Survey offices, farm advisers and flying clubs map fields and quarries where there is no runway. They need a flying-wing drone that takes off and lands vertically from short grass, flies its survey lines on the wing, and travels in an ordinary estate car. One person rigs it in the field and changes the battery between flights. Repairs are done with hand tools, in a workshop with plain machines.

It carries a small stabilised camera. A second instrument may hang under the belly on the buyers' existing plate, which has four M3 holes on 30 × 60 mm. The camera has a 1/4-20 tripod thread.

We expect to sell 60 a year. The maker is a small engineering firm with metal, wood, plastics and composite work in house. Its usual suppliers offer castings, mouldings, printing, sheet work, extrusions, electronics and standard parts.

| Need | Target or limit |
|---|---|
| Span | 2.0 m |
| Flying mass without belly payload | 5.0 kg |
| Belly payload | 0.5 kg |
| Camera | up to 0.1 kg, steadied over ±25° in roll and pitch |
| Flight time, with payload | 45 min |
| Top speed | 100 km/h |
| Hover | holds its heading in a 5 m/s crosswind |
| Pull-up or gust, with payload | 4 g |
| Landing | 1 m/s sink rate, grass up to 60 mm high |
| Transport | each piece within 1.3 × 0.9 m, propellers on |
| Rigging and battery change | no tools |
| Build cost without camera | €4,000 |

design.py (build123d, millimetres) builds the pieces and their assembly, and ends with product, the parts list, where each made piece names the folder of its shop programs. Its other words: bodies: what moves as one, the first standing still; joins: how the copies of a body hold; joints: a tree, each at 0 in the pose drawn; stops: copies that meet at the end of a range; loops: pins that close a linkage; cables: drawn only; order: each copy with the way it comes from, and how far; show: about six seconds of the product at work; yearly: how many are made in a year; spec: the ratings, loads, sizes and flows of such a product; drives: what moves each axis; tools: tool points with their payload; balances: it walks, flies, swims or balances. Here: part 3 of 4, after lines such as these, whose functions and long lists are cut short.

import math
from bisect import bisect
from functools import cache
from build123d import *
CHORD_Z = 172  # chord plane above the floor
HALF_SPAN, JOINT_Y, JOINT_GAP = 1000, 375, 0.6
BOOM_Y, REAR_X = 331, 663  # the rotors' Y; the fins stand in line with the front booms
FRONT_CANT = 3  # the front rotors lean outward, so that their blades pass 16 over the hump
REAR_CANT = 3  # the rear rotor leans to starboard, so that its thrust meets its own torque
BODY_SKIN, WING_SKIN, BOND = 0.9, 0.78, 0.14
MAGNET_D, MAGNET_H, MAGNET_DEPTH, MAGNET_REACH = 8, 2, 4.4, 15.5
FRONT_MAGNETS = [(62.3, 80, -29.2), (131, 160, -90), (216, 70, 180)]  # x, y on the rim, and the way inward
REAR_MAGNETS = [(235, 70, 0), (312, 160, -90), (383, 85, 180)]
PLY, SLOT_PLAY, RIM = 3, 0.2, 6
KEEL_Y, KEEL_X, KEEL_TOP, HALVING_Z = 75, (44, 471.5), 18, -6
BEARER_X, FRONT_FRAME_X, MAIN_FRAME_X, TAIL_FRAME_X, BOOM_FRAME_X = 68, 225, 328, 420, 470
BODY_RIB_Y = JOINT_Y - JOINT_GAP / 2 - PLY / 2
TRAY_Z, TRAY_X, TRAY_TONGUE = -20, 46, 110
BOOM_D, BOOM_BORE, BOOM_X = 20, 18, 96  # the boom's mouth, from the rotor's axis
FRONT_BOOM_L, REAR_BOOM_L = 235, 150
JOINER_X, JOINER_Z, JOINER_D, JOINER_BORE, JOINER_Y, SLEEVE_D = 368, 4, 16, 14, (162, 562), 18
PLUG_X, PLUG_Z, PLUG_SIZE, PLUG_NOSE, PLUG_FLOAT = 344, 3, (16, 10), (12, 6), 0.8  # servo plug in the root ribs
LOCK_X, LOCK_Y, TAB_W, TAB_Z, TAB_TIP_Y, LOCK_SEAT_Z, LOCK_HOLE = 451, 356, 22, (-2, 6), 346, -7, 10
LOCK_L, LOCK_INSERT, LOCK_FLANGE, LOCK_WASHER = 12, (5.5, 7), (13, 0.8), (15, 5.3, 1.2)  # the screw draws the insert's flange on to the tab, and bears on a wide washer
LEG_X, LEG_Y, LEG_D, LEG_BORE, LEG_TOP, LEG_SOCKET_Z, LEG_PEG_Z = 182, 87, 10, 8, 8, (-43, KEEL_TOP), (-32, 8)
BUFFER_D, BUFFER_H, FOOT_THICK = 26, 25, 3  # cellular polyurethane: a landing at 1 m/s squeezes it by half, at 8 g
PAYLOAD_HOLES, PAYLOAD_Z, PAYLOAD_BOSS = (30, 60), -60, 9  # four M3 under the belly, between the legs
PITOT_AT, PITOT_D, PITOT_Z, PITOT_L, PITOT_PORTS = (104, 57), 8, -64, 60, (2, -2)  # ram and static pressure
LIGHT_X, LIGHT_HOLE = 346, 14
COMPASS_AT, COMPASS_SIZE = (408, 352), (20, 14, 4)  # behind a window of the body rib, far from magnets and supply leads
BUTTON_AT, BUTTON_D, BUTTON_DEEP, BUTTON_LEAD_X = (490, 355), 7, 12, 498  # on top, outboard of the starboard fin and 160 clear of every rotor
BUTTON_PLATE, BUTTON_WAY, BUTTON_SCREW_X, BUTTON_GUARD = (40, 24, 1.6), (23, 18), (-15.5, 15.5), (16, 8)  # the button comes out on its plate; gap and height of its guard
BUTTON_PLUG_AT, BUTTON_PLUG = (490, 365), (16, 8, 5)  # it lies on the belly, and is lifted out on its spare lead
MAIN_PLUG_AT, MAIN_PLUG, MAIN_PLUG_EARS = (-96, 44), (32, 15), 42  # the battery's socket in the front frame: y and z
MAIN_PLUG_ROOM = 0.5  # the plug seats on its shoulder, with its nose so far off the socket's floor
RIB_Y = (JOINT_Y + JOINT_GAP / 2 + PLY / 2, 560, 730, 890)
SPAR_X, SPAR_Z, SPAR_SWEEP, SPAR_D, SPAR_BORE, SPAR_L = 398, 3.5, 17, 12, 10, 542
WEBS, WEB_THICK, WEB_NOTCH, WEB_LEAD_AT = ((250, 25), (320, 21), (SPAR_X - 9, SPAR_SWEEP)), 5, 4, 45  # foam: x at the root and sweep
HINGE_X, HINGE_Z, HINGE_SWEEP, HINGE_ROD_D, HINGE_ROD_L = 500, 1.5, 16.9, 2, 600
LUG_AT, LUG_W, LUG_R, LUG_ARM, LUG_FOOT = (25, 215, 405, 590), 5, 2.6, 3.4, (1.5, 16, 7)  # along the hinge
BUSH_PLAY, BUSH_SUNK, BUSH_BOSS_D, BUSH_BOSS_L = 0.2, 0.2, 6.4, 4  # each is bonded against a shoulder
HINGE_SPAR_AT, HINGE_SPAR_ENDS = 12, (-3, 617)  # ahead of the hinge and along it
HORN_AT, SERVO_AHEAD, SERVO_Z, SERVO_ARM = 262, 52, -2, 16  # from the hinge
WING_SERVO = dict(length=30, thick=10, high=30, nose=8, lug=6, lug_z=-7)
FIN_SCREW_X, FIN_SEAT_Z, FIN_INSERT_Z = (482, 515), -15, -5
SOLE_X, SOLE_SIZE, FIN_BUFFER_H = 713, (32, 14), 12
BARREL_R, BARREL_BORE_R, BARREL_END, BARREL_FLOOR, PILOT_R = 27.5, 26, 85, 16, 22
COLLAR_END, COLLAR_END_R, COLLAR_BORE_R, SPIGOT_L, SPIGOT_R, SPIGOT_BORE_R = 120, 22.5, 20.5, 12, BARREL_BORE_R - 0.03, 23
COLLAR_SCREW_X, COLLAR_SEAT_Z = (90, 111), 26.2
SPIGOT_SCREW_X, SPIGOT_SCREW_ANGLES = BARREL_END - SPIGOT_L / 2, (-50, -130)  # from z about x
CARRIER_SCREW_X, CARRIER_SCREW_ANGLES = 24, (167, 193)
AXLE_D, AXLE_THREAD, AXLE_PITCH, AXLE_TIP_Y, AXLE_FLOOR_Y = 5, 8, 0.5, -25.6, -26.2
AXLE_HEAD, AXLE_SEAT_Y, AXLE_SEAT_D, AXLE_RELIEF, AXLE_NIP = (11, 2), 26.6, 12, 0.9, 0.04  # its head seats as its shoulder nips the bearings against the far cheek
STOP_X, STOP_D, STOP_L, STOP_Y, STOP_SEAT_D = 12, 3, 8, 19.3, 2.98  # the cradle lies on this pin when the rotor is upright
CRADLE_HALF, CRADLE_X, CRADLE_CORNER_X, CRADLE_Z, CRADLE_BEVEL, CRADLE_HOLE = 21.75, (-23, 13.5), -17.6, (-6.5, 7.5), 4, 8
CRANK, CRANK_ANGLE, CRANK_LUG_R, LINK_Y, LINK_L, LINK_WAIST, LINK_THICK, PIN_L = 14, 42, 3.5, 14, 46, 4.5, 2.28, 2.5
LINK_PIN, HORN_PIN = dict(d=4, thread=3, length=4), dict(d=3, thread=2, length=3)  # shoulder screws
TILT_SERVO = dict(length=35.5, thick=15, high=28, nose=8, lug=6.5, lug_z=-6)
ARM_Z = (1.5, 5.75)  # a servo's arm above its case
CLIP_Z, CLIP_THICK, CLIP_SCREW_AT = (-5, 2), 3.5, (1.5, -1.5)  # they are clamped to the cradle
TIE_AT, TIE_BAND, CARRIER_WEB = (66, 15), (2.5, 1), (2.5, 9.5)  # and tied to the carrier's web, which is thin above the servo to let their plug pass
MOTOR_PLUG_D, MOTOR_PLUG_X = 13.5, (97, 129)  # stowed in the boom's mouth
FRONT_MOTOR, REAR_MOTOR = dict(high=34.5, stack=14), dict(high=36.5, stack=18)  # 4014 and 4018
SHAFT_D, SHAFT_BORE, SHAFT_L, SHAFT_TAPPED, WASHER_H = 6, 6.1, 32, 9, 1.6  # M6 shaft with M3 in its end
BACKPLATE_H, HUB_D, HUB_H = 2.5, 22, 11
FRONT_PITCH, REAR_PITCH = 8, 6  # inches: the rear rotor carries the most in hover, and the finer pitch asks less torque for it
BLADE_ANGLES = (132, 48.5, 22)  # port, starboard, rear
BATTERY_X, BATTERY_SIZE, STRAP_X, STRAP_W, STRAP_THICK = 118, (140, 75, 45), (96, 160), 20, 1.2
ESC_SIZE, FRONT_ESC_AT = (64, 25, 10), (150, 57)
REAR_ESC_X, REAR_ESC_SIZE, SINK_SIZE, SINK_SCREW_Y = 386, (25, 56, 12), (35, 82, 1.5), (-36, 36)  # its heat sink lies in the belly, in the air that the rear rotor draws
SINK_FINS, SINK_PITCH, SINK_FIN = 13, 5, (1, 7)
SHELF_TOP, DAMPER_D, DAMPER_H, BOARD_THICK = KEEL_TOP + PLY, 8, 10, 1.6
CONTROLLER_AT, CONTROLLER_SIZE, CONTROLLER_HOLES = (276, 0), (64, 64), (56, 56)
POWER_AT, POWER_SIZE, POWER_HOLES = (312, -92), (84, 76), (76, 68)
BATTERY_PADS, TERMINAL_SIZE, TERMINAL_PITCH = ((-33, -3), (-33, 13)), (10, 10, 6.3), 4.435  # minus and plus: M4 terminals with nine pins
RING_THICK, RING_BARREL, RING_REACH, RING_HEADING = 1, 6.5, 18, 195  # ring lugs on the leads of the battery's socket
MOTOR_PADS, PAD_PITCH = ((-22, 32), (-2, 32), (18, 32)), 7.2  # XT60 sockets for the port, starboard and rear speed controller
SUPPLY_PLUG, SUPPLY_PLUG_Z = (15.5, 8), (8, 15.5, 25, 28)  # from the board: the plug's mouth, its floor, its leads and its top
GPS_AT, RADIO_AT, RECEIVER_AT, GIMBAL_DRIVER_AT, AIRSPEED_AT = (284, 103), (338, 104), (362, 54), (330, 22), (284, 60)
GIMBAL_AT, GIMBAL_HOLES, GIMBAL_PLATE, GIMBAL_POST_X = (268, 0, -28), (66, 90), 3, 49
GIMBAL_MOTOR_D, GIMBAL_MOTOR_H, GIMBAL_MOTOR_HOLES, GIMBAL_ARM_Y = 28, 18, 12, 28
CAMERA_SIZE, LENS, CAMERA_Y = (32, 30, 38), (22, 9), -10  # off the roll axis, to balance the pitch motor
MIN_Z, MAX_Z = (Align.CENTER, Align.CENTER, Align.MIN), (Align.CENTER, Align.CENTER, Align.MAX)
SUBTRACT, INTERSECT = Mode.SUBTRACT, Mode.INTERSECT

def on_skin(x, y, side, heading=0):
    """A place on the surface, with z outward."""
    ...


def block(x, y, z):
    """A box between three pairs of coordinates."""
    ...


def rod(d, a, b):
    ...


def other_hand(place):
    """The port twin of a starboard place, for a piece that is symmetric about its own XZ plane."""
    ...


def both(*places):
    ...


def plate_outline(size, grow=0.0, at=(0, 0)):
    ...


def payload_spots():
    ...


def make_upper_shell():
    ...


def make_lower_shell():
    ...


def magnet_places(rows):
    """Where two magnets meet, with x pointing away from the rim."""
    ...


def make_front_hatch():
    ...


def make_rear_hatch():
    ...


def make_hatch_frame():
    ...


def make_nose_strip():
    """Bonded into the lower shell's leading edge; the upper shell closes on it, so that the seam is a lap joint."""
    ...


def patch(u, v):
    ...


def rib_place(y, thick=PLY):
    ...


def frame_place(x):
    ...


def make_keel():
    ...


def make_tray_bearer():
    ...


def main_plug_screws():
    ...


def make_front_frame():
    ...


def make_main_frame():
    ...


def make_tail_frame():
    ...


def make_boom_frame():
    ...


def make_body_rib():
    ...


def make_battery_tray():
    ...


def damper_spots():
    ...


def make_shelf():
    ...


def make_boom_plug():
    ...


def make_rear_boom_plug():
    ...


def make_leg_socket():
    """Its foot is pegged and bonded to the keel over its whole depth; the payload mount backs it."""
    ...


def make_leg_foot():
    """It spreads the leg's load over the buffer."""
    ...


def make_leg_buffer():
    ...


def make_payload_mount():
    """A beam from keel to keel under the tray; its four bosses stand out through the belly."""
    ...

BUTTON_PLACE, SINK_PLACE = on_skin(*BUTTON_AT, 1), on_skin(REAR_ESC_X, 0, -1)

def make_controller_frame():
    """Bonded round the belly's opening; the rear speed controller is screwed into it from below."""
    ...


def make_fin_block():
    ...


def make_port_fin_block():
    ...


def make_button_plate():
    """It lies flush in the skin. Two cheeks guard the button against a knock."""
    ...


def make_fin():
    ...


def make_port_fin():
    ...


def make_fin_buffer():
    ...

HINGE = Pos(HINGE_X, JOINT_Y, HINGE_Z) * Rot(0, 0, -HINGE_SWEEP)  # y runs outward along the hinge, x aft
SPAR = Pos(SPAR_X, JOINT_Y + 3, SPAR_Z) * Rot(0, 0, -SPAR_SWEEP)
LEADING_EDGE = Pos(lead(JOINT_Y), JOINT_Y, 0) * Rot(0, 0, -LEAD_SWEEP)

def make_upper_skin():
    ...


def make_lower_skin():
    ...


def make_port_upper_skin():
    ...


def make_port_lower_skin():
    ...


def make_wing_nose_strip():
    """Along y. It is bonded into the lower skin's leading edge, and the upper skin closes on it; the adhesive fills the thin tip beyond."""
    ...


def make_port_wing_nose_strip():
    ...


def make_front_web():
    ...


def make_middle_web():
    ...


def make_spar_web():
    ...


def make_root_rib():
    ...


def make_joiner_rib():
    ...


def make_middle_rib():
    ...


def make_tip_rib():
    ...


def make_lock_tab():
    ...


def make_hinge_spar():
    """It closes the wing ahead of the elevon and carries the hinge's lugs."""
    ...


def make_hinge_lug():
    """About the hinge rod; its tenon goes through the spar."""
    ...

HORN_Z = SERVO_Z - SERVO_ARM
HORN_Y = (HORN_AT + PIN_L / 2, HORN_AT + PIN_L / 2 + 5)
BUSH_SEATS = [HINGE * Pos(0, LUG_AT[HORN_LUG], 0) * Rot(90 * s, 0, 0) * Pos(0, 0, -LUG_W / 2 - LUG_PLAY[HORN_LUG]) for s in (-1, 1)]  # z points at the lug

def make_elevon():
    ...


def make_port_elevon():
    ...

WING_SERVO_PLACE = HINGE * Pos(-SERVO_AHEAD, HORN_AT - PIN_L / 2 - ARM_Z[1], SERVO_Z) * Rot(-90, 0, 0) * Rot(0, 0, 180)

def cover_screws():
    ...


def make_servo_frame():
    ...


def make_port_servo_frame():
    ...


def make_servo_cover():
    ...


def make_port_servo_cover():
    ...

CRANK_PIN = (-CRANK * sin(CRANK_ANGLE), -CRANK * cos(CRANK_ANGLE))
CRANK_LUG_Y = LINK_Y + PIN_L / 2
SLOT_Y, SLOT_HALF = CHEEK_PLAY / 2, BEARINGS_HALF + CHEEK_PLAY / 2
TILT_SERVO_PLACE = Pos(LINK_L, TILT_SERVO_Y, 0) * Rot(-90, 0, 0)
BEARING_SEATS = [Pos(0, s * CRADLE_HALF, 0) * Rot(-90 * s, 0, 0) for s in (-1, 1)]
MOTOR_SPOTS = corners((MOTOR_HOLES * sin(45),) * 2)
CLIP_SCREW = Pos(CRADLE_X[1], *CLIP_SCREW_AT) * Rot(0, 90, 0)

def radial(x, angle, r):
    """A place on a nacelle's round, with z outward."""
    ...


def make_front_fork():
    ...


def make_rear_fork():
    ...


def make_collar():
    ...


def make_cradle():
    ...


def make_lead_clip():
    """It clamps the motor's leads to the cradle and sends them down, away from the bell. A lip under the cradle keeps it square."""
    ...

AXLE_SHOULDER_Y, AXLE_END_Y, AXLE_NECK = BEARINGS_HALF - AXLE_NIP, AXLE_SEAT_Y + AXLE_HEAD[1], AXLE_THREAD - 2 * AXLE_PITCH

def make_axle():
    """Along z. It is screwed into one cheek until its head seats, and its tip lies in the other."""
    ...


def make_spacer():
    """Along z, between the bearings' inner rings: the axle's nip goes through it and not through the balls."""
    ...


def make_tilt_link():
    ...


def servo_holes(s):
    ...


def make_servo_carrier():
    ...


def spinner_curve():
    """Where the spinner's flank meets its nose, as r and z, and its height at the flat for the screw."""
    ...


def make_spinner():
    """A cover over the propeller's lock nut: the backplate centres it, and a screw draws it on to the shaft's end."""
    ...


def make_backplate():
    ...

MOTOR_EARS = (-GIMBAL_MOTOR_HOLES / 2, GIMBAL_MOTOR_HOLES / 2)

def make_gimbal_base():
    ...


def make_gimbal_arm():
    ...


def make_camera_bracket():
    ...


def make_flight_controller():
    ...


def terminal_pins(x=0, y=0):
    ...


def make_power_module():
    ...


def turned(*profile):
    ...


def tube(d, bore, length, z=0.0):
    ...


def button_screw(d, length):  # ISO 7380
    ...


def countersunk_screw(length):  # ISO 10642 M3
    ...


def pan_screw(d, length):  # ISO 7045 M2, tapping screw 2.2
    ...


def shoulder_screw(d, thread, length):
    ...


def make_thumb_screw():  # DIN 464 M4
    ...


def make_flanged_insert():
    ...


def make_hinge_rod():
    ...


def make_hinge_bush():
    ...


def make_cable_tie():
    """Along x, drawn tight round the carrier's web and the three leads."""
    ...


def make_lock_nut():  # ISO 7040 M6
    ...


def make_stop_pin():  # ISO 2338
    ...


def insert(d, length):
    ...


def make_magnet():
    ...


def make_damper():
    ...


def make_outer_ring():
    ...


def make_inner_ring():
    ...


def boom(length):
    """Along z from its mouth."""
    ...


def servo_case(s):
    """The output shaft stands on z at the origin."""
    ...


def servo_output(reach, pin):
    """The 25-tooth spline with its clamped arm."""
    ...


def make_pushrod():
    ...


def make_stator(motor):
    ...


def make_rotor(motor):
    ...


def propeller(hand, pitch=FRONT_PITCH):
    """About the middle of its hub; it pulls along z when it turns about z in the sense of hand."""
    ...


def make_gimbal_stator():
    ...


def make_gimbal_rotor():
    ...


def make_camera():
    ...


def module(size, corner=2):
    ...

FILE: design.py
def make_speed_controller():
    case = module(ESC_SIZE)
    with BuildPart() as part:
        add(case)
        with Locations((0, 0, ESC_SIZE[2])):  # heat sink
            with GridLocations(0, 3.4, 1, 6):
                Box(ESC_SIZE[0] - 20, 1.8, 3, align=MAX_Z, mode=SUBTRACT)
    return part.part


def make_rear_speed_controller():
    """Its transistors lie on the finned plate, which closes the belly."""
    (length, _, thick), (fin, high) = SINK_SIZE, SINK_FIN
    case = Pos(0, 0, -thick - REAR_ESC_SIZE[2]) * module(REAR_ESC_SIZE)
    with BuildPart() as part:
        extrude(plate_outline(SINK_SIZE), amount=-thick)
        with Locations(*[(0, y) for y in SINK_SCREW_Y]):
            Hole(1.25)
        with GridLocations(0, SINK_PITCH, 1, SINK_FINS):
            Box(length, fin, high, align=MIN_Z)
        add(case)
    return part.part


def make_battery_terminal():
    side = TERMINAL_SIZE[0] - 2 * TERMINAL_PITCH
    with BuildPart() as terminal:
        Box(*TERMINAL_SIZE, align=MIN_Z)
        with Locations(*terminal_pins()):
            Box(side, side, 3.5, align=MAX_Z)
        with Locations((0, 0, TERMINAL_SIZE[2])):
            Hole(2, TERMINAL_SIZE[2] - 0.5)
    return terminal.part


def make_cable_lug():  # DIN 46234 4-6
    with BuildPart() as lug:
        with BuildSketch():
            Circle(4)
            add(patch((0, 12), (-2.5, 2.5)))
            Circle(2.15, mode=SUBTRACT)
        extrude(amount=RING_THICK)
        with BuildSketch(Plane.YZ.offset(RING_REACH)):
            with Locations((0, RING_BARREL / 2 - 0.2)):
                Circle(RING_BARREL / 2)
                Circle(RING_BARREL / 2 - RING_THICK - 0.3, mode=SUBTRACT)
        extrude(amount=-8)
    return lug.part


def xt60(shrink, z0, z1):
    """A length of its section; the two corners at the minus pole are cut off."""
    with BuildPart() as bar:
        with BuildSketch(Plane.XY.offset(z0)) as section:
            Rectangle(*[side - 2 * shrink for side in SUPPLY_PLUG])
            chamfer(section.vertices().group_by(Axis.X)[0], 2.5 - 0.6 * shrink)
        extrude(amount=z1 - z0)
    return bar.part


def make_supply_socket():
    mouth, floor, _, _ = SUPPLY_PLUG_Z
    base, nose = xt60(0, 0, mouth), xt60(0.85, mouth, floor - 0.05)
    with BuildPart() as socket:
        add([base, nose])
        chamfer(socket.faces().sort_by(Axis.Z)[-1].edges(), 0.5)
        with GridLocations(PAD_PITCH, 0, 2, 1):
            Cylinder(2.2, 4, align=MAX_Z)
    return socket.part


def make_supply_plug():
    mouth, floor, _, top = SUPPLY_PLUG_Z
    shell, cavity = xt60(0, mouth, top), xt60(0.8, mouth, floor)
    with BuildPart() as plug:
        add(shell)
        add(cavity, mode=SUBTRACT)
        with Locations(*[(0, s * SUPPLY_PLUG[1] / 2, floor + z) for z in (1.5, 3.5, 5.5) for s in (-1, 1)]):  # grooves for the fingers
            Box(8, 1, 1, mode=SUBTRACT)
    return plug.part


def make_motor_plug():
    r, length = MOTOR_PLUG_D / 2, MOTOR_PLUG_X[1] - MOTOR_PLUG_X[0]
    return turned((0, 0), (r - 1, 0), (r, 1), (r, length / 2 - 0.4), (r - 0.4, length / 2), (r, length / 2 + 0.4), (r, length - 1), (r - 1, length), (0, length))


def make_gps():
    return turned((0, 0), (23, 0), (23, 9), (19, 14), (0, 14))


def make_radio():
    case = module((32, 50, 11))
    with BuildPart() as radio:
        add(case)
        with Locations((-9, -18, 11), (9, -18, 11)):  # stub aerials
            Cylinder(3, 24, align=MIN_Z)
    return radio.part


def make_battery():
    with BuildPart() as pack:
        Box(*BATTERY_SIZE, align=MIN_Z)
        fillet(pack.edges().filter_by(Axis.X).group_by(Axis.Z)[-1], 4)
    return pack.part


def make_strap():
    w, h, t = BATTERY_SIZE[1], BATTERY_SIZE[2] + PLY, STRAP_THICK
    with BuildPart() as strap:
        with BuildSketch(Plane.YZ) as band:
            add(patch((-w / 2 - t, w / 2 + t), (-t, h + t)))
            add(patch((-w / 2, w / 2), (0, h)), mode=SUBTRACT)
            fillet(band.vertices().group_by(Axis.Y)[-1], 4 + t)
            fillet([v for v in band.vertices() if abs(v.Y - h) < 0.01], 4)
        extrude(amount=STRAP_W / 2, both=True)
    return strap.part

def make_pitot():
    """A bore from the tip takes the ram pressure; four holes in the tube's side and a jacket round the bore take the static."""
    (ram, static), tip, top = PITOT_PORTS, (-PITOT_L, 0, PITOT_Z), TRAY_Z + 11
    jacket = rod(3.8, (14 - PITOT_L, 0, PITOT_Z), (static + 1, 0, PITOT_Z)) - rod(2.6, tip, (0, 0, PITOT_Z))
    with BuildPart() as pitot:
        add(rod(PITOT_D, (0, 0, PITOT_Z - 4), (0, 0, TRAY_Z + PLY + 2)))
        add(rod(5, tip, (0, 0, PITOT_Z)))
        for x, foot in ((ram, PITOT_Z - 0.5), (static, PITOT_Z + 1.5)):
            add(rod(2.6, (x, 0, TRAY_Z), (x, 0, top)))
            add(rod(1.4, (x, 0, foot), (x, 0, top)), mode=SUBTRACT)
        add(rod(1.5, tip, (ram + 0.4, 0, PITOT_Z)), mode=SUBTRACT)
        add(jacket, mode=SUBTRACT)
        with Locations(*[Pos(0, 0, PITOT_Z) * radial(16 - PITOT_L, a, 1.6) for a in range(45, 360, 90)]):
            Cylinder(0.4, 2, align=MIN_Z, mode=SUBTRACT)
    return pitot.part


def make_status_light():
    return turned((0, -8), (LIGHT_HOLE / 2 - 0.5, -8), (LIGHT_HOLE / 2 - 0.5, 0.1), (10, 0.1), (10, 2), (8, 5), (4, 7), (0, 7.5))


def make_arming_button():
    r, shoulder = BUTTON_D / 2, -BUTTON_PLATE[2]
    return turned((0, -BUTTON_DEEP), (4.75, -BUTTON_DEEP), (4.75, shoulder), (r, shoulder), (r, 4), (2, 4), (2, 7), (0, 7))


def make_panel_nut():
    with BuildPart() as nut:
        with BuildSketch():
            RegularPolygon(5, 6, major_radius=False)
            Circle(BUTTON_D / 2, mode=SUBTRACT)
        extrude(amount=2)
    return nut.part


def make_wing_socket():
    """Its contacts float in the shell, and follow the plug's nose."""
    (w, h), y = PLUG_SIZE, JOINT_GAP / 2 + 0.1
    with BuildPart() as socket:
        add(block((-w / 2, w / 2), (-12, -y), (-h / 2, h / 2)))
        with BuildSketch(Plane.XZ):
            Rectangle(*[side + 2 * PLUG_FLOAT for side in PLUG_NOSE])
        extrude(amount=7.05, mode=SUBTRACT)
        chamfer(socket.faces().sort_by(Axis.Y)[-1].inner_wires()[0].edges(), 0.6)
    return socket.part


def make_wing_plug():
    (w, h), y = PLUG_SIZE, JOINT_GAP / 2 + 0.1
    with BuildPart() as plug:
        add(block((-w / 2, w / 2), (y, 10), (-h / 2, h / 2)))
        with BuildSketch(Plane.XZ.offset(-y)):
            Rectangle(*PLUG_NOSE)
        extrude(amount=7 + y)
        chamfer(plug.faces().sort_by(Axis.Y)[0].edges(), 1.5)
    return plug.part


def keyed(shrink, x0, x1):
    """A length of the battery plug's section, which has two corners cut off so that it goes in one way only."""
    with BuildPart() as bar:
        with BuildSketch(Plane.YZ.offset(x0)) as section:
            Rectangle(MAIN_PLUG[0] - 2 * shrink, MAIN_PLUG[1] - 2 * shrink)
            chamfer(section.vertices().group_by(Axis.X)[0], 4 - 0.6 * shrink)
        extrude(amount=x1 - x0)
    return bar.part


MAIN_PLUG_X = (-30, -8, 5, 12)  # from the frame's aft face: the plug's back, the socket's mouth, its floor and its back


def make_battery_socket():
    _, mouth, floor, back = MAIN_PLUG_X
    shell, cavity = keyed(0, mouth, back), keyed(1.9, mouth, floor)
    with BuildPart() as socket:
        add(shell)
        with BuildSketch(Plane.YZ):
            SlotCenterToCenter(MAIN_PLUG_EARS, 9)
            with GridLocations(MAIN_PLUG_EARS, 0, 2, 1):
                Circle(1.5, mode=SUBTRACT)
        extrude(amount=5)
        add(cavity, mode=SUBTRACT)
    return socket.part


def make_battery_plug():
    back, mouth, floor, _ = MAIN_PLUG_X
    grip, nose = keyed(0, back, mouth), keyed(1.95, mouth, floor - MAIN_PLUG_ROOM)
    with BuildPart() as plug:
        add([grip, nose])
        chamfer(plug.faces().sort_by(Axis.X)[-1].edges(), 0.8)
        with Locations(*[(back + x, 0, s * MAIN_PLUG[1] / 2) for x in (4, 8, 12) for s in (-1, 1)]):  # grooves for the fingers
            Box(2, 20, 1.6, mode=SUBTRACT)
    return plug.part


# ================================================================ places
AIR = Pos(0, 0, CHORD_Z)
UNITS = ("port", "starboard", "rear")
NACELLES = [*[AIR * Pos(0, s * BOOM_Y, 0) * Rot(-s * FRONT_CANT, 0, 0) for s in (-1, 1)], AIR * Pos(REAR_X, 0, 0) * Rot(-REAR_CANT, 0, 0) * Rot(0, 180, 0)]
COLLARS = [*NACELLES[:2], NACELLES[2] * Rot(180, 0, 0)]
MOTORS = [n * Pos(0, 0, CRADLE_Z[1]) for n in NACELLES]
SPINNERS = [at * Pos(0, 0, motor["high"]) * Rot(0, 0, a) for at, motor, a in zip(MOTORS, (FRONT_MOTOR, FRONT_MOTOR, REAR_MOTOR), (*BLADE_ANGLES[:2], -BLADE_ANGLES[2]))]
HUBS = [s * Pos(0, 0, BACKPLATE_H + HUB_H / 2) * Rot(0, flip, 0) for s, flip in zip(SPINNERS, (0, 0, 180))]
TILT_ARM = TILT_SERVO_PLACE * Rot(0, 0, 90 + CRANK_ANGLE)
ELEVON_ARM = WING_SERVO_PLACE * Rot(0, 0, -90)
HORN_FACE = HINGE * Pos(0, HORN_Y[0], HORN_Z) * Rot(90, 0, 0)
HINGE_SPARS = [AIR * Pos(HINGE_X, s * JOINT_Y, 0) * Rot(0, 0, s * (90 - HINGE_SWEEP)) * Pos(0, s * (HINGE_SPAR_AT + PLY / 2), 0) * rib_place(0) for s in (1, -1)]
WEB_PLACES = [[AIR * Pos(x, s * SPAR.position.Y, 0) * Rot(0, 0, s * (90 - sweep)) * rib_place(0, WEB_THICK) for s in (1, -1)] for x, sweep in WEBS]
BUTTON, SINK = AIR * BUTTON_PLACE, AIR * SINK_PLACE
BUTTON_PLUG_PLACE = on_skin(*BUTTON_PLUG_AT, -1) * Pos(0, 0, -BODY_SKIN - 0.05) * Rot(180, 0, 0)
BATTERY_SOCKET = AIR * Pos(FRONT_FRAME_X + PLY / 2, *MAIN_PLUG_AT)
MOTOR_PLUG_Z = (BOOM_BORE - MOTOR_PLUG_D) / 2
COMPASS = AIR * on_skin(*COMPASS_AT, -1) * Pos(0, 0, -BODY_SKIN - 0.12) * Rot(180, 0, 0)
GIMBAL = AIR * Pos(GIMBAL_AT)
CAMERA = GIMBAL * Pos(0, CAMERA_Y, 0)
GIMBAL_MOTORS = [GIMBAL * Pos(GIMBAL_POST_X, 0, 0) * Rot(0, -90, 0) * Rot(0, 0, 90), GIMBAL * Pos(0, GIMBAL_ARM_Y, 0) * Rot(90, 0, 0)]
BOARD_Z, TRAY_TOP = SHELF_TOP + DAMPER_H, TRAY_Z + PLY
UPSIDE_DOWN = Rot(180, 0, 0)
TERMINALS, SUPPLIES = ([AIR * Pos(*POWER_AT, BOARD_Z + BOARD_THICK) * Pos(*at) for at in pads] for pads in (BATTERY_PADS, MOTOR_PADS))
CABLE_LUGS = [at * Pos(0, 0, TERMINAL_SIZE[2]) * Rot(0, 0, RING_HEADING) for at in TERMINALS]


def each(frames, *places):
    return [f * p for f in frames for p in places]


def wings(*places):
    """Starboard first, then port."""
    return [AIR * p for p in both(*places)]


def on_shelf(at, z=SHELF_TOP):
    return AIR * Pos(*at, z)


def copies(piece, places):
    return [p * piece for p in places]


if __name__ == "__main__":
    board_spots, gimbal_spots = damper_spots()
    magnets = [AIR * p for p in magnet_places(FRONT_MAGNETS + REAR_MAGNETS)]
    assembly = Compound(children=[
        AIR * make_lower_shell(),  # Lower shell-1
        AIR * make_upper_shell(),  # Upper shell-1
        AIR * make_hatch_frame(),  # Hatch frame-1
        AIR * make_nose_strip(),  # Nose strip-1
        AIR * make_front_hatch(),  # Front hatch-1
        AIR * make_rear_hatch(),  # Rear hatch-1
        *copies(make_magnet(), magnets + each(magnets, UPSIDE_DOWN)),  # Magnet
        *copies(make_keel(), [AIR * rib_place(y) for y in (KEEL_Y, -KEEL_Y)]),  # Keel
        AIR * frame_place(BEARER_X) * make_tray_bearer(),  # Tray bearer-1
        AIR * frame_place(FRONT_FRAME_X) * make_front_frame(),  # Front frame-1
        AIR * frame_place(MAIN_FRAME_X) * make_main_frame(),  # Main frame-1
        AIR * frame_place(TAIL_FRAME_X) * make_tail_frame(),  # Tail frame-1
        AIR * frame_place(BOOM_FRAME_X) * make_boom_frame(),  # Boom frame-1
        *copies(make_body_rib(), [AIR * rib_place(y) for y in (BODY_RIB_Y, -BODY_RIB_Y)]),  # Body rib
        AIR * Pos(0, 0, TRAY_Z) * make_battery_tray(),  # Battery tray-1
        AIR * Pos(0, 0, KEEL_TOP) * make_shelf(),  # Shelf-1
        AIR * Pos(JOINER_X, JOINT_Y - 0.5, JOINER_Z) * Rot(90, 0, 0) * tube(SLEEVE_D, JOINER_D + 0.1, 2 * JOINT_Y - 1),  # Joiner sleeve-1
        *copies(boom(FRONT_BOOM_L), each(COLLARS[:2], Plane.YZ.offset(BOOM_X).location)),  # Front boom
        COLLARS[2] * Plane.YZ.offset(BOOM_X).location * boom(REAR_BOOM_L),  # Rear boom-1
        *copies(make_boom_plug(), COLLARS[:2]),  # Boom plug
        COLLARS[2] * make_rear_boom_plug(),  # Rear boom plug-1
        AIR * make_payload_mount(),  # Payload mount-1
        AIR * make_fin_block(),  # Fin block-1
        AIR * make_port_fin_block(),  # Port fin block-1
        *copies(tube(*LOCK_WASHER), wings(Pos(LOCK_X, LOCK_Y, LOCK_SEAT_Z))),  # Seat washer
        AIR * make_controller_frame(),  # Controller frame-1
        *copies(insert(3, 6), each(COLLARS, *[Pos(x, 0, COLLAR_BORE_R - 0.3) for x in COLLAR_SCREW_X]) + wings(*[Pos(x, BOOM_Y, FIN_INSERT_Z) * UPSIDE_DOWN for x in FIN_SCREW_X]) + [AIR * Pos(*at, PAYLOAD_Z + 0.2) * UPSIDE_DOWN for at in payload_spots()]),  # Insert M3
        *copies(make_leg_socket(), [AIR * Pos(LEG_X, s * LEG_Y, 0) * Rot(0, 0, 90 - 90 * s) for s in (1, -1)]),  # Leg socket
        *copies(tube(LEG_D, LEG_BORE, CHORD_Z + LEG_TOP - BUFFER_H - FOOT_THICK), [Pos(LEG_X, s * LEG_Y, BUFFER_H + FOOT_THICK) for s in (1, -1)]),  # Leg
        *copies(make_leg_foot(), [Pos(LEG_X, s * LEG_Y, BUFFER_H) for s in (1, -1)]),  # Leg foot
        *copies(make_leg_buffer(), [Pos(LEG_X, s * LEG_Y, 0) for s in (1, -1)]),  # Leg buffer
        AIR * make_fin(),  # Fin-1
        AIR * make_port_fin(),  # Port fin-1
        *copies(make_fin_buffer(), [Pos(SOLE_X, s * BOOM_Y, 0) for s in (1, -1)]),  # Fin buffer
        *copies(button_screw(3, 16), wings(*[Pos(x, BOOM_Y, FIN_SEAT_Z) * UPSIDE_DOWN for x in FIN_SCREW_X])),  # Fin screw
        *copies(make_wing_socket(), [AIR * Pos(PLUG_X, s * JOINT_Y, PLUG_Z) * Rot(0, 0, 90 - 90 * s) for s in (1, -1)]),  # Wing socket

        AIR * make_upper_skin(),  # Upper skin-1
        AIR * make_lower_skin(),  # Lower skin-1
        AIR * make_port_upper_skin(),  # Port upper skin-1
        AIR * make_port_lower_skin(),  # Port lower skin-1
        AIR * LEADING_EDGE * make_wing_nose_strip(),  # Wing nose strip-1
        AIR * other_hand(LEADING_EDGE) * make_port_wing_nose_strip(),  # Port wing nose strip-1
        *copies(make_root_rib(), [AIR * rib_place(s * RIB_Y[0]) for s in (1, -1)]),  # Root rib
        *copies(make_joiner_rib(), [AIR * rib_place(s * RIB_Y[1]) for s in (1, -1)]),  # Joiner rib
        *copies(make_middle_rib(), [AIR * rib_place(s * RIB_Y[2]) for s in (1, -1)]),  # Middle rib
        *copies(make_tip_rib(), [AIR * rib_place(s * RIB_Y[3]) for s in (1, -1)]),  # Tip rib
        *copies(make_front_web(), WEB_PLACES[0]),  # Front web
        *copies(make_middle_web(), WEB_PLACES[1]),  # Middle web
        *copies(make_spar_web(), WEB_PLACES[2]),  # Spar web
        *copies(tube(SPAR_D, SPAR_BORE, SPAR_L), wings(SPAR * Pos(0, -0.8, 0) * Rot(-90, 0, 0))),  # Spar
        *copies(tube(JOINER_D, JOINER_BORE, JOINER_Y[1] - JOINER_Y[0]), wings(Pos(JOINER_X, JOINER_Y[0], JOINER_Z) * Rot(-90, 0, 0))),  # Joiner
        *copies(make_lock_tab(), [AIR * Pos(LOCK_X, 0, 0) * Rot(0, 0, a) for a in (0, 180)]),  # Lock tab
        *copies(make_flanged_insert(), wings(Pos(LOCK_X, LOCK_Y, TAB_Z[1] - LOCK_FLANGE[1] - 0.1))),  # Insert M4
        *copies(make_thumb_screw(), wings(Pos(LOCK_X, LOCK_Y, LOCK_SEAT_Z) * UPSIDE_DOWN)),  # Wing lock
        *copies(make_wing_plug(), [AIR * Pos(PLUG_X, s * JOINT_Y, PLUG_Z) * Rot(0, 0, 90 - 90 * s) for s in (1, -1)]),  # Wing plug
        *copies(make_hinge_spar(), HINGE_SPARS),  # Hinge spar
        *copies(make_hinge_lug(), wings(*[HINGE * Pos(0, at, 0) for at in LUG_AT])),  # Hinge lug
        AIR * make_elevon(),  # Elevon-1
        AIR * make_port_elevon(),  # Port elevon-1
        *copies(make_hinge_bush(), wings(*each(BUSH_SEATS, Pos(0, 0, -BUSH_SUNK)))),  # Hinge bush
        *copies(make_hinge_rod(), wings(HINGE * Pos(0, 1.5, 0) * Rot(-90, 0, 0))),  # Hinge rod
        *copies(insert(2, 4), wings(HORN_FACE)),  # Insert M2
        AIR * make_servo_frame(),  # Servo frame-1
        AIR * make_port_servo_frame(),  # Port servo frame-1
        AIR * make_servo_cover(),  # Servo cover-1
        AIR * make_port_servo_cover(),  # Port servo cover-1
        *copies(servo_case(WING_SERVO), wings(WING_SERVO_PLACE)),  # Elevon servo
        *copies(servo_output(SERVO_ARM, HORN_PIN), wings(ELEVON_ARM)),  # Elevon servo arm
        *copies(make_pushrod(), wings(HINGE * Pos(-SERVO_AHEAD, HORN_AT, HORN_Z) * Rot(90, 0, 0))),  # Pushrod
        *copies(shoulder_screw(**HORN_PIN), wings(ELEVON_ARM * Pos(SERVO_ARM, 0, ARM_Z[1]), HORN_FACE)),  # Pushrod screw
        *copies(pan_screw(2.2, 6.5), wings(*[p * Pos(0, 0, 0.1) for p in cover_screws()], *[WING_SERVO_PLACE * Pos(x, 0, WING_SERVO["lug_z"] + 2) for x in servo_holes(WING_SERVO)]) + [*[BUTTON * Pos(x, 0) for x in BUTTON_SCREW_X], *[SINK * Pos(0, y) for y in SINK_SCREW_Y]]),  # Tapping screw

        *copies(make_collar(), COLLARS),  # Collar
        *copies(button_screw(3, 12), each(COLLARS, *[Pos(x, 0, COLLAR_SEAT_Z) for x in COLLAR_SCREW_X])),  # Collar screw
        *copies(make_front_fork(), NACELLES[:2]),  # Front fork
        NACELLES[2] * make_rear_fork(),  # Rear fork-1
        *copies(make_stop_pin(), each(NACELLES, Pos(STOP_X, STOP_Y, 0) * Rot(-90, 0, 0))),  # Stop pin
        *copies(make_servo_carrier(), NACELLES),  # Servo carrier
        *copies(insert(2.5, 4), each(NACELLES, *[TILT_SERVO_PLACE * Pos(x, 0, TILT_SERVO["lug_z"]) for x in servo_holes(TILT_SERVO)], *[radial(CARRIER_SCREW_X, a, BARREL_BORE_R - 0.3) for a in CARRIER_SCREW_ANGLES])),  # Insert M2.5
        *copies(button_screw(2.5, 6), each(NACELLES, *[TILT_SERVO_PLACE * Pos(x, 0, TILT_SERVO["lug_z"] + 2) for x in servo_holes(TILT_SERVO)], *[radial(CARRIER_SCREW_X, a, BARREL_R) for a in CARRIER_SCREW_ANGLES], *[radial(SPIGOT_SCREW_X, a, BARREL_R) for a in SPIGOT_SCREW_ANGLES])),  # Nacelle screw
        *copies(servo_case(TILT_SERVO), each(NACELLES, TILT_SERVO_PLACE)),  # Tilt servo
        *copies(servo_output(CRANK, LINK_PIN), each(NACELLES, TILT_ARM)),  # Tilt servo arm
        *copies(make_tilt_link(), each(NACELLES, Pos(CRANK_PIN[0], LINK_Y + LINK_THICK / 2, CRANK_PIN[1]) * Rot(90, 0, 0))),  # Tilt link
        *copies(shoulder_screw(**LINK_PIN), each(NACELLES, TILT_ARM * Pos(CRANK, 0, ARM_Z[1]), Pos(CRANK_PIN[0], CRANK_LUG_Y, CRANK_PIN[1]) * Rot(90, 0, 0))),  # Link screw
        *copies(make_cradle(), NACELLES),  # Cradle
        *copies(make_outer_ring(), each(NACELLES, *BEARING_SEATS)),  # Bearing outer ring
        *copies(make_inner_ring(), each(NACELLES, *BEARING_SEATS)),  # Bearing inner ring
        *copies(make_axle(), each(NACELLES, Rot(-90, 0, 0))),  # Axle
        *copies(make_spacer(), each(NACELLES, Rot(-90, 0, 0))),  # Spacer
        *copies(make_stator(FRONT_MOTOR), MOTORS[:2]),  # Motor stator
        *copies(make_rotor(FRONT_MOTOR), MOTORS[:2]),  # Motor rotor
        MOTORS[2] * make_stator(REAR_MOTOR),  # Rear motor stator-1
        MOTORS[2] * make_rotor(REAR_MOTOR),  # Rear motor rotor-1
        *copies(make_cable_tie(), each(NACELLES, Pos(TIE_AT[0], 0, TIE_AT[1]))),  # Cable tie
        *copies(make_lead_clip(), NACELLES),  # Lead clip
        *copies(button_screw(2.5, 8), each(NACELLES, CLIP_SCREW * Pos(0, 0, CLIP_THICK))),  # Clip screw
        *copies(make_motor_plug(), each(NACELLES, Pos(MOTOR_PLUG_X[0], 0, MOTOR_PLUG_Z) * Rot(0, 90, 0))),  # Motor plug
        *copies(countersunk_screw(18), each(NACELLES, *[Pos(x, y, CRADLE_Z[0]) * UPSIDE_DOWN for x, y in MOTOR_SPOTS])),  # Motor screw
        *copies(make_backplate(), SPINNERS),  # Backplate
        HUBS[0] * propeller(-1),  # Clockwise propeller-1
        HUBS[1] * propeller(1),  # Propeller-1
        HUBS[2] * propeller(1, REAR_PITCH),  # Rear propeller-1
        *copies(tube(12, 6.4, WASHER_H), each(SPINNERS, Pos(0, 0, BACKPLATE_H + HUB_H))),  # Propeller washer
        *copies(make_lock_nut(), each(SPINNERS, Pos(0, 0, BACKPLATE_H + HUB_H + WASHER_H))),  # Propeller nut
        *copies(make_spinner(), SPINNERS),  # Spinner
        *copies(button_screw(3, 20), each(SPINNERS, Pos(0, 0, spinner_curve()[1]))),  # Spinner screw

        AIR * Pos(BATTERY_X, 0, TRAY_TOP) * make_battery(),  # Battery-1
        BATTERY_SOCKET * make_battery_plug(),  # Battery plug-1
        BATTERY_SOCKET * make_battery_socket(),  # Battery socket-1
        *copies(button_screw(3, 8), [AIR * Pos(FRONT_FRAME_X - PLY / 2, *at) * Rot(0, -90, 0) for at in main_plug_screws()]),  # Socket screw
        *copies(make_strap(), [AIR * Pos(x, 0, TRAY_Z) for x in STRAP_X]),  # Strap
        *copies(make_speed_controller(), [AIR * Pos(FRONT_ESC_AT[0], s * FRONT_ESC_AT[1], TRAY_TOP) for s in (-1, 1)]),  # Speed controller
        SINK * make_rear_speed_controller(),  # Rear speed controller-1
        on_shelf(CONTROLLER_AT, BOARD_Z) * make_flight_controller(),  # Flight controller-1
        on_shelf(POWER_AT, BOARD_Z) * make_power_module(),  # Power module-1
        *copies(make_battery_terminal(), TERMINALS),  # Battery terminal
        *copies(make_cable_lug(), CABLE_LUGS),  # Cable lug
        *copies(button_screw(4, 6), each(CABLE_LUGS, Pos(0, 0, RING_THICK))),  # Terminal screw
        *copies(make_supply_socket(), SUPPLIES),  # Supply socket
        *copies(make_supply_plug(), SUPPLIES),  # Supply plug
        *copies(make_damper(), [*map(on_shelf, board_spots), *[on_shelf(p, KEEL_TOP - DAMPER_H) for p in gimbal_spots]]),  # Damper
        *copies(button_screw(3, 5), [on_shelf(p, BOARD_Z + BOARD_THICK) for p in board_spots]),  # Board screw
        *copies(button_screw(3, 6), [*[on_shelf(p, KEEL_TOP) * UPSIDE_DOWN for p in board_spots], *[on_shelf(p, KEEL_TOP - DAMPER_H - GIMBAL_PLATE) * UPSIDE_DOWN for p in gimbal_spots], *map(on_shelf, gimbal_spots)]),  # Damper screw
        on_shelf(GPS_AT) * make_gps(),  # GPS-1
        COMPASS * module(COMPASS_SIZE),  # Compass-1
        on_shelf(RADIO_AT) * make_radio(),  # Telemetry radio-1
        on_shelf(RECEIVER_AT) * module((18, 30, 8)),  # Receiver-1
        on_shelf(GIMBAL_DRIVER_AT) * module((28, 28, 9)),  # Gimbal driver-1
        on_shelf(AIRSPEED_AT) * module((22, 16, 11)),  # Airspeed sensor-1
        BUTTON * make_button_plate(),  # Button plate-1
        AIR * BUTTON_PLUG_PLACE * module(BUTTON_PLUG, 1),  # Button plug-1
        BUTTON * make_arming_button(),  # Arming button-1
        BUTTON * make_panel_nut(),  # Panel nut-1
        AIR * Pos(*PITOT_AT, 0) * make_pitot(),  # Pitot-1
        AIR * on_skin(LIGHT_X, 0, -1) * make_status_light(),  # Status light-1
        GIMBAL * make_gimbal_base(),  # Gimbal base-1
        GIMBAL * make_gimbal_arm(),  # Gimbal arm-1
        GIMBAL * make_camera_bracket(),  # Camera bracket-1
        *copies(make_gimbal_stator(), GIMBAL_MOTORS),  # Gimbal stator
        *copies(make_gimbal_rotor(), GIMBAL_MOTORS),  # Gimbal rotor
        *copies(pan_screw(2, 6), each(GIMBAL_MOTORS, *[Pos(u, 0, -GIMBAL_PLATE) * UPSIDE_DOWN for u in MOTOR_EARS], *[Pos(u, 0, GIMBAL_MOTOR_H + GIMBAL_PLATE) for u in MOTOR_EARS])),  # Gimbal screw
        CAMERA * make_camera(),  # Camera-1
        CAMERA * Pos(0, 0, CAMERA_SIZE[2] / 2 + GIMBAL_PLATE) * button_screw(6.35, 9.5),  # Camera screw-1
    ])


# ================================================================ the product
def xyz(place, *point):
    return [round(v, 3) for v in (place * Pos(*point or (0, 0, 0))).position]


def way(place, *direction):
    return [round(v, 5) for v in (place * Pos(*direction)).position - place.position]


def named(piece, *numbers):
    return [f"{piece}-{n}" for n in numbers]


def nth(piece, unit, count, *which):
    """A unit's copies of a piece that each unit has count of."""
    return named(piece, *[unit * count + k for k in which or range(1, count + 1)])


def made(name, material, finish, **more):
    return {name: {"folder": name.lower().replace(" ", "_").replace("-", "_"), "material": material, "finish": finish, **more}}


def bought(name, what, finish, grams, **more):
    return {name: {"bought": what, "finish": finish, "grams": grams, **more}}


def thread(d, pitch, a, b, male=False):
    return {"male": male, "d": d, "pitch": pitch, "from": list(a), "to": list(b)}


WHITE, RED, ALUMINIUM = "white paint", "#e8232a paint", "aluminium 6061-T6"
TILT_DRIVE = "brushless digital servo 35.5 x 15, 7.4 V 2.2 A, steel gears 320:1, magnetic encoder, 2.4 N m, plug-in lead"
ELEVON_DRIVE = "digital wing servo 30 x 10, 7.4 V 1 A, steel gears 250:1, potentiometer, 0.85 N m, plug-in lead"
GIMBAL_DRIVE = "brushless gimbal motor 2206, 7.4 V 0.4 A, with magnetic encoder"
PIVOT_BEARING = "flanged ball bearing 5 x 10 x 4, shielded, with an extended inner ring"
MOTOR = "brushless outrunner motor 4014, 44.7 x 34.5, 400 rpm/V, 22.2 V, 25 A lasting and 35 A peak, M6 propeller shaft tapped M3"
STRONGER_MOTOR = "brushless outrunner motor 4018, 44.7 x 36.5, 400 rpm/V, 22.2 V, 32 A lasting and 45 A peak, M6 propeller shaft tapped M3"
FRONT_SHAFT, REAR_SHAFT = ([thread(SHAFT_D, 1, (0, 0, h + 11), (0, 0, h + SHAFT_L), True), thread(3, 0.5, (0, 0, h + SHAFT_L), (0, 0, h + SHAFT_L - SHAFT_TAPPED))] for h in (FRONT_MOTOR["high"], REAR_MOTOR["high"]))
MOTOR_THREADS = [thread(3, 0.5, (x, y, 0), (x, y, 5.5)) for x, y in MOTOR_SPOTS]
CHEEK_THREAD = thread(AXLE_THREAD, AXLE_PITCH, (0, SLOT_Y + SLOT_HALF, 0), (0, AXLE_SEAT_Y, 0))
SUPPLY_CONNECTOR = "keyed plug XT60 with an angled cap, and its board socket, 2 poles, 30 A lasting and 60 A peak"
MAIN_CONNECTOR = "keyed anti-spark plug and panel socket, 2 poles, 7 mm gold contacts, 75 A lasting and 150 A peak"
pieces = {}
for name in ("Lower shell", "Upper shell", "Upper skin", "Lower skin", "Port upper skin", "Port lower skin"):
    pieces |= made(name, "ABS", WHITE)
for name in ("Front hatch", "Rear hatch", "Elevon", "Port elevon", "Servo cover", "Port servo cover", "Button plate"):
    pieces |= made(name, "PA12", WHITE)
for name in ("Hatch frame", "Nose strip", "Wing nose strip", "Port wing nose strip", "Boom plug", "Rear boom plug", "Fin block", "Port fin block", "Leg socket", "Leg foot", "Payload mount",
             "Lock tab", "Hinge lug", "Servo frame", "Port servo frame", "Controller frame"):
    pieces |= made(name, "PA12", "white plastic")
for name in ("Servo carrier", "Lead clip", "Gimbal base", "Gimbal arm", "Camera bracket"):
    pieces |= made(name, "PA12", "black plastic")
for name in ("Keel", "Tray bearer", "Front frame", "Main frame", "Tail frame", "Boom frame", "Body rib", "Battery tray", "Shelf", "Root rib", "Joiner rib", "Middle rib", "Tip rib", "Hinge spar"):
    pieces |= made(name, "plywood", "plywood")
for name in ("Front web", "Middle web", "Spar web", "Leg buffer", "Fin buffer"):
    pieces |= made(name, "foam", "white plastic")
pieces |= {
    **made("Fin", "PA12", RED), **made("Port fin", "PA12", RED),
    **made("Front fork", ALUMINIUM, "aluminium", threads=[CHEEK_THREAD]), **made("Rear fork", ALUMINIUM, "aluminium", threads=[CHEEK_THREAD]),
    **made("Collar", ALUMINIUM, "aluminium"), **made("Cradle", ALUMINIUM, "aluminium"), **made("Spacer", ALUMINIUM, "aluminium"),

    **made("Spinner", ALUMINIUM, "#c8252b paint"), **made("Backplate", ALUMINIUM, "#c8252b paint"),
    **made("Axle", "stainless steel 303", "stainless steel", threads=[thread(AXLE_THREAD, AXLE_PITCH, (0, 0, AXLE_SHOULDER_Y), (0, 0, AXLE_SEAT_Y - AXLE_RELIEF), True)]),
    **made("Tilt link", "phosphor bronze", "bronze"),
    **made("Flight controller", "FR4", "green plastic"), **made("Power module", "FR4", "green plastic"),
    "Magnet": {"bought": f"MAGNET {MAGNET_D}x{MAGNET_H}"},
    "Insert M2": {"bought": "INSERT M2x4"}, "Insert M2.5": {"bought": "INSERT M2.5x4"}, "Insert M3": {"bought": "INSERT M3x6"}, "Terminal screw": {"bought": "ISO7380 M4x6"},
    "Fin screw": {"bought": "ISO7380 M3x16"}, "Collar screw": {"bought": "ISO7380 M3x12", "finish": "blackened steel"}, "Board screw": {"bought": "ISO7380 M3x5"},
    "Damper screw": {"bought": "ISO7380 M3x6"}, "Nacelle screw": {"bought": "ISO7380 M2.5x6"}, "Motor screw": {"bought": "ISO10642 M3x18"},
    "Clip screw": {"bought": "ISO7380 M2.5x8"}, "Socket screw": {"bought": "ISO7380 M3x8"}, "Stop pin": {"bought": f"ISO2338 {STOP_D}x{STOP_L}"},
    "Propeller washer": {"bought": "ISO7089 M6"}, "Propeller nut": {"bought": "ISO7040 M6"}, "Spinner screw": {"bought": "ISO7380 M3x20", "finish": "#c8252b paint"},
    "Tapping screw": {"bought": "TAPPING 2.2x6.5"}, "Gimbal screw": {"bought": "ISO7045 M2x6"},
    **bought("Camera screw", "button head screw 1/4-20 x 3/8", "stainless steel", 3, threads=[thread(6.35, 1.27, (0, 0, 0), (0, 0, -9.5), True)]),
    **bought("Link screw", "hexagon socket shoulder screw 4 x 2.5, M3, alloy steel 12.9", "blackened steel", 0.9, threads=[thread(3, 0.5, (0, 0, 0), (0, 0, -LINK_PIN["length"]), True)]),
    **bought("Pushrod screw", "hexagon socket shoulder screw 3 x 2.5, M2", "stainless steel", 0.5, threads=[thread(2, 0.4, (0, 0, 0), (0, 0, -HORN_PIN["length"]), True)]),
    **bought("Wing lock", "knurled thumb screw DIN 464 M4x12 with a nylon locking patch", "stainless steel", 8, threads=[thread(4, 0.7, (0, 0, 0), (0, 0, -LOCK_L), True)]),
    **bought("Insert M4", "knurled press-in insert M4, 5.5 x 7, with a 13 mm flange", "brass", 1.5, material="brass C360", threads=[thread(4, 0.7, (0, 0, LOCK_FLANGE[1]), (0, 0, -LOCK_INSERT[1]))]),
    **bought("Seat washer", "wide washer ISO 7093, 5.3 x 15 x 1.2", "stainless steel", 1.5, material="stainless steel 304"),
    **bought("Bearing outer ring", PIVOT_BEARING, "steel", 1), **bought("Bearing inner ring", PIVOT_BEARING, "steel", 0.4),
    **bought("Damper", "vibration mount 8 x 10, M3 female both ends", "black rubber", 1.5, threads=[thread(3, 0.5, (0, 0, 0), (0, 0, 4.2)), thread(3, 0.5, (0, 0, DAMPER_H), (0, 0, DAMPER_H - 4.2))]),
    **bought("Joiner sleeve", "carbon tube 18 x 16.1, 749 long", "black plastic", 58, material="carbon fibre"),
    **bought("Joiner", "carbon tube 16 x 14, 400 long", "black plastic", 29, material="carbon fibre"),
    **bought("Spar", "carbon tube 12 x 10, 542 long", "black plastic", 28, material="carbon fibre"),
    **bought("Front boom", "carbon tube 20 x 18, 235 long", "black plastic", 22, material="carbon fibre"),
    **bought("Rear boom", "carbon tube 20 x 18, 150 long", "black plastic", 14, material="carbon fibre"),
    **bought("Leg", "carbon tube 10 x 8, 152 long", WHITE, 7, material="carbon fibre"),
    **bought("Hinge rod", "ground carbon rod 2 h9, 600 long, pointed at one end", "black plastic", 3, material="carbon fibre"),
    **bought("Hinge bush", "dry-running polymer plain bush 2 x 3.5 x 3, bore E10", "dark grey plastic", 0.03),
    **bought("Pushrod", "steel pushrod M2 with two rod eyes, 52 between centres", "steel", 3),
    **bought("Motor stator", MOTOR, "dark grey paint", 85, threads=MOTOR_THREADS), **bought("Motor rotor", MOTOR, "aluminium", 63, threads=FRONT_SHAFT),
    **bought("Rear motor stator", STRONGER_MOTOR, "dark grey paint", 112, threads=MOTOR_THREADS), **bought("Rear motor rotor", STRONGER_MOTOR, "#94a3bb paint", 74, threads=REAR_SHAFT),
    **bought("Cable tie", "nylon cable tie 2.5 x 100", "black plastic", 0.2, material="PA6"),
    **bought("Motor plug", "round keyed plug and socket, 3 poles, 3.5 mm gold contacts, 50 A", "yellow plastic", 7),
    **bought("Propeller", "carbon propeller 18 x 8, counter-clockwise", "#4a4a4c plastic", 38),
    **bought("Clockwise propeller", "carbon propeller 18 x 8, clockwise", "#4a4a4c plastic", 38),
    **bought("Rear propeller", "carbon propeller 18 x 6, counter-clockwise", "#4a4a4c plastic", 38),
    **bought("Tilt servo", TILT_DRIVE, "black plastic", 38), **bought("Tilt servo arm", TILT_DRIVE, "blackened steel", 4, threads=[thread(3, 0.5, (CRANK, 0, ARM_Z[1]), (CRANK, 0, ARM_Z[0]))]),
    **bought("Elevon servo", ELEVON_DRIVE, "black plastic", 23), **bought("Elevon servo arm", ELEVON_DRIVE, "aluminium", 2, threads=[thread(2, 0.4, (SERVO_ARM, 0, ARM_Z[1]), (SERVO_ARM, 0, ARM_Z[0]))]),
    **bought("Gimbal stator", GIMBAL_DRIVE, "black plastic", 19, threads=[thread(2, 0.4, (u, 0, 0), (u, 0, 4)) for u in MOTOR_EARS]),
    **bought("Gimbal rotor", GIMBAL_DRIVE, "black plastic", 13, threads=[thread(2, 0.4, (u, 0, GIMBAL_MOTOR_H), (u, 0, GIMBAL_MOTOR_H - 4)) for u in MOTOR_EARS]),
    **bought("Camera", "survey camera 20 MP, 5 V 3 W", "black plastic", 75, threads=[thread(6.35, 1.27, (0, 0, CAMERA_SIZE[2] / 2), (0, 0, CAMERA_SIZE[2] / 2 - 8))]),
    **bought("Battery", "lithium-ion battery pack 6S2P of 21700 cells, 22.2 V 10 Ah, 120 A, with protection and thermistor", "dark blue plastic", 960),
    **bought("Battery plug", MAIN_CONNECTOR, "yellow plastic", 14),
    **bought("Battery socket", MAIN_CONNECTOR, "yellow plastic", 14, threads=[thread(3, 0.5, (0, s * MAIN_PLUG_EARS / 2, 0), (5, s * MAIN_PLUG_EARS / 2, 0)) for s in (-1, 1)]),
    **bought("Strap", "hook-and-loop battery strap 20 wide", "black fabric", 5, material="fabric"),
    **bought("Speed controller", "brushless speed controller 50 A, 6S, with heat sink, keyed phase socket and a phase current limit set to 35 A", "aluminium", 32),
    **bought("Rear speed controller", "sealed brushless speed controller 60 A, 6S, on a finned mounting plate, with keyed phase socket and a phase current limit set to 45 A", "aluminium", 50),
    **bought("Supply socket", SUPPLY_CONNECTOR, "yellow plastic", 3.5), **bought("Supply plug", SUPPLY_CONNECTOR, "yellow plastic", 4),
    **bought("Battery terminal", "board screw terminal M4, tinned brass, nine solder pins, 85 A lasting", "nickel", 4.5, material="brass C360", threads=[thread(4, 0.7, (0, 0, TERMINAL_SIZE[2]), (0, 0, 0.5))]),
    **bought("Cable lug", "crimped ring lug DIN 46234 4-6, tinned copper", "nickel", 1.5, material="copper"),
    **bought("GPS", "GPS receiver with an I2C socket, 5 V", "black plastic", 26), **bought("Compass", "three-axis compass, I2C, 5 V", "black plastic", 2),
    **bought("Telemetry radio", "telemetry radio 900 MHz with LTE modem, 5 V 2 W", "dark grey plastic", 32),
    **bought("Receiver", "radio control receiver 2.4 GHz, 5 V", "black plastic", 6),
    **bought("Gimbal driver", "two-axis gimbal driver, 22.2 V 0.4 A in, 7.4 V to its motors", "black plastic", 8),
    **bought("Airspeed sensor", "differential pressure sensor with two hose nipples, I2C, 5 V", "black plastic", 5),
    **bought("Pitot", "pitot-static tube on a mast", "aluminium", 9),
    **bought("Status light", "three-colour LED status light, 5 V", "clear", 3),
    **bought("Arming button", "sealed latching panel push button 7 mm, two poles, gold contacts, 30 V 0.5 A, with leads", "red plastic", 3, threads=[thread(BUTTON_D, 0.75, (0, 0, -BUTTON_PLATE[2]), (0, 0, 4), True)]),
    **bought("Button plug", "keyed latching in-line plug and socket, 4 poles, 1 A", "white plastic", 1),
    **bought("Panel nut", "panel nut M7x0.75", "nickel", 0.6, threads=[thread(BUTTON_D, 0.75, (0, 0, 0), (0, 0, 2))]),
    **bought("Wing socket", "keyed blind-mate panel socket with floating contacts, 3 poles, 5 A", "yellow plastic", 2), **bought("Wing plug", "keyed blind-mate panel plug, 3 poles, 5 A", "yellow plastic", 2),
}

bodies, joints, loops, stops, drives, joins, order = {"frame": ["Lower shell-1"]}, [], [], [], [], [], []
UP, DOWN, AFT, AHEAD = [0, 0, 1], [0, 0, -1], [1, 0, 0], [-1, 0, 0]


def hinge(name, on, moves, members, at, axis, span=None, **more):
    bodies[moves] = members
    joints.append({"name": name, "type": "hinge", "on": on, "moves": moves, "at": at, "axis": axis, **({"range": span} if span else {}), **more})


def join(how, first, *others):
    joins.extend([first, other, how] for other in others)


def put(what, direction=None, travel=20, **more):
    return {"put": [what] if isinstance(what, str) else what, **({"from": direction, "travel": travel} if direction else {}), **more}


def group(name, steps_aside, direction=None, travel=20, **more):
    return [{"group": name, "steps": steps_aside}, put("@" + name, direction, travel, **more)]


# Screws in metal are set with thread-locking compound. Inserts are melted in with an iron
# ---- the centre body is bonded up in its lower shell, with the long leads laid before it is closed
KEELS, FRAMES = named("Keel", 1, 2), ["Front frame-1", "Main frame-1", "Tail frame-1"]
BLOCKS, BOOMS, BOOM_PLUGS = ["Fin block-1", "Port fin block-1"], ["Front boom-1", "Front boom-2", "Rear boom-1"], ["Boom plug-1", "Boom plug-2", "Rear boom plug-1"]
PAYLOAD_INSERTS, BOARD_PARTS = named("Insert M3", 11, 12, 13, 14), [*named("Battery terminal", 1, 2), *named("Supply socket", 1, 2, 3)]
join("glue", "Lower shell-1", "Upper shell-1", *KEELS, *FRAMES, "Tray bearer-1", "Boom frame-1", "Controller frame-1", "Status light-1")
join("glue", "Upper shell-1", "Hatch frame-1", *FRAMES, "Boom frame-1")
join("glue", "Nose strip-1", "Lower shell-1", "Upper shell-1")
join("glue", "Payload mount-1", "Lower shell-1", "Battery tray-1", *KEELS)
join("press", "Payload mount-1", *PAYLOAD_INSERTS)
join("glue", "Hatch frame-1", "Front frame-1")
join("glue", "Joiner sleeve-1", *KEELS, *named("Body rib", 1, 2))
join("glue", "Rear boom-1", "Tail frame-1", "Boom frame-1")
join("glue", "Battery tray-1", "Tray bearer-1", "Pitot-1")
join("glue", "Shelf-1", "Main frame-1")
join("glue", "Battery tray-1", *named("Speed controller", 1, 2))  # foam tape, which peels off
join("glue", "Shelf-1", "GPS-1", "Telemetry radio-1", "Receiver-1", "Gimbal driver-1", "Airspeed sensor-1")  # foam tape
join("glue", "Lower shell-1", "Compass-1")  # foam tape
join("solder", "Power module-1", *BOARD_PARTS)
join("tie", "Battery-1", *named("Strap", 1, 2))  # hook-and-loop straps, drawn tight through the tray's slots
join("glue", "Battery tray-1", *named("Strap", 1, 2))  # self-adhesive hook tape under the tray
for n in (1, 2):
    join("glue", f"Keel-{n}", *FRAMES, "Tray bearer-1", "Boom frame-1", "Battery tray-1", "Shelf-1")
    join("glue", f"Body rib-{n}", "Lower shell-1", "Upper shell-1", *FRAMES[:2], BLOCKS[n - 1], f"Wing socket-{n}")
    join("glue", BLOCKS[n - 1], "Lower shell-1", "Upper shell-1", f"Seat washer-{n}")
    join("press", BLOCKS[n - 1], *nth("Insert M3", n + 2, 2))
    join("glue", f"Front boom-{n}", *FRAMES[:2])
    join("glue", f"Leg socket-{n}", f"Keel-{n}", f"Leg-{n}")
    join("glue", f"Leg foot-{n}", f"Leg-{n}", f"Leg buffer-{n}")
PAIRS = 2 * len(FRONT_MAGNETS)  # to a hatch: about 40 N in all, and under 20 for the finger in its dish
for k in range(1, 2 * PAIRS + 1):
    join("glue", "Front hatch-1" if k <= PAIRS else "Rear hatch-1", f"Magnet-{k}")
    join("glue", "Hatch frame-1", f"Magnet-{k + 2 * PAIRS}")
    join("magnet", f"Magnet-{k}", f"Magnet-{k + 2 * PAIRS}")
order += [put("Lower shell-1"), put("Nose strip-1", path=[[2, 0, 0], [0, 0, 60]]), put(["Compass-1", "Controller frame-1"], UP)]
for u, s in enumerate((1, -1)):
    order += group(f"keel {u + 1}", [put(KEELS[u]), put(f"Leg socket-{u + 1}", [0, s, 0])], UP, 120)
order += [*group("payload mount", [put("Payload mount-1"), put(PAYLOAD_INSERTS, DOWN)], UP, 120), put(["Tray bearer-1", "Boom frame-1", *FRAMES], UP, 150)]
for u, s in enumerate((1, -1)):
    order += group(f"body rib {u + 1}", [put(BLOCKS[u]), put([*nth("Insert M3", u + 3, 2), f"Seat washer-{u + 1}"], DOWN), put(f"Body rib-{u + 1}", [0, s, 0]), put(f"Wing socket-{u + 1}", [0, s, 0])], UP, 60)
order += [put("Joiner sleeve-1", [0, 1, 0], 2 * JOINT_Y + 10), put("Battery tray-1", path=[[-5, 0, 0], [0, 0, 130]])]
for u, collar in enumerate(COLLARS):
    join("glue", BOOM_PLUGS[u], BOOMS[u], "Lower shell-1", "Upper shell-1", "Front frame-1" if u < 2 else "Boom frame-1")
    join("press", BOOM_PLUGS[u], *nth("Insert M3", u, 2))
    order += group(f"{UNITS[u]} boom", [put(BOOM_PLUGS[u]), put(nth("Insert M3", u, 2), UP), put(BOOMS[u], way(collar, 1, 0, 0), 140)], way(collar, -1, 0, 0), 260)
order += group("shelf", [put("Shelf-1"), put(named("Damper", *range(1, 9)), UP), put(named("Damper screw", *range(1, 9)), DOWN)], UP, 100)
order += [put("Battery socket-1", AFT, 25), put(named("Socket screw", 1, 2), AHEAD)]
order += group("upper shell", [put("Upper shell-1"), put("Hatch frame-1", DOWN, 100),
                               *[put(f"Magnet-{k + 1 + 2 * PAIRS}", way(p, 0, 0, 1)) for k, p in enumerate(magnet_places(FRONT_MAGNETS + REAR_MAGNETS))]], UP, 120)

# ---- electronics go in through the hatches, the gimbal and the rear speed controller from below. No lead is soldered in the airframe: each has a plug or a lug
order += group("power module", [put("Power module-1"), put(BOARD_PARTS, UP)], UP, 120)
order += [put("Rear speed controller-1", way(SINK, 0, 0, 1), 30), put(named("Tapping screw", 15, 16), way(SINK, 0, 0, 1))]
order += [put(["Flight controller-1", "GPS-1", "Telemetry radio-1", "Receiver-1", "Gimbal driver-1", "Airspeed sensor-1", *named("Speed controller", 1, 2)], UP, 120),
          put(named("Board screw", *range(1, 9)), UP), put(["Pitot-1", *named("Leg", 1, 2)], DOWN, 80), put(named("Leg foot", 1, 2), DOWN), put(named("Leg buffer", 1, 2), DOWN),
          put("Status light-1", way(on_skin(LIGHT_X, 0, -1), 0, 0, 1)), put([*named("Cable lug", 1, 2), *named("Supply plug", 1, 2, 3)], UP), put(named("Terminal screw", 1, 2), UP)]
# The button's plug is joined outside the skin and laid in; then the button goes on with its plate.
order.append(put("Button plug-1", path=[[0, 0, 1.5], [0, BUTTON_AT[1] - BUTTON_PLUG_AT[1], 0], [0, 0, 30]]))
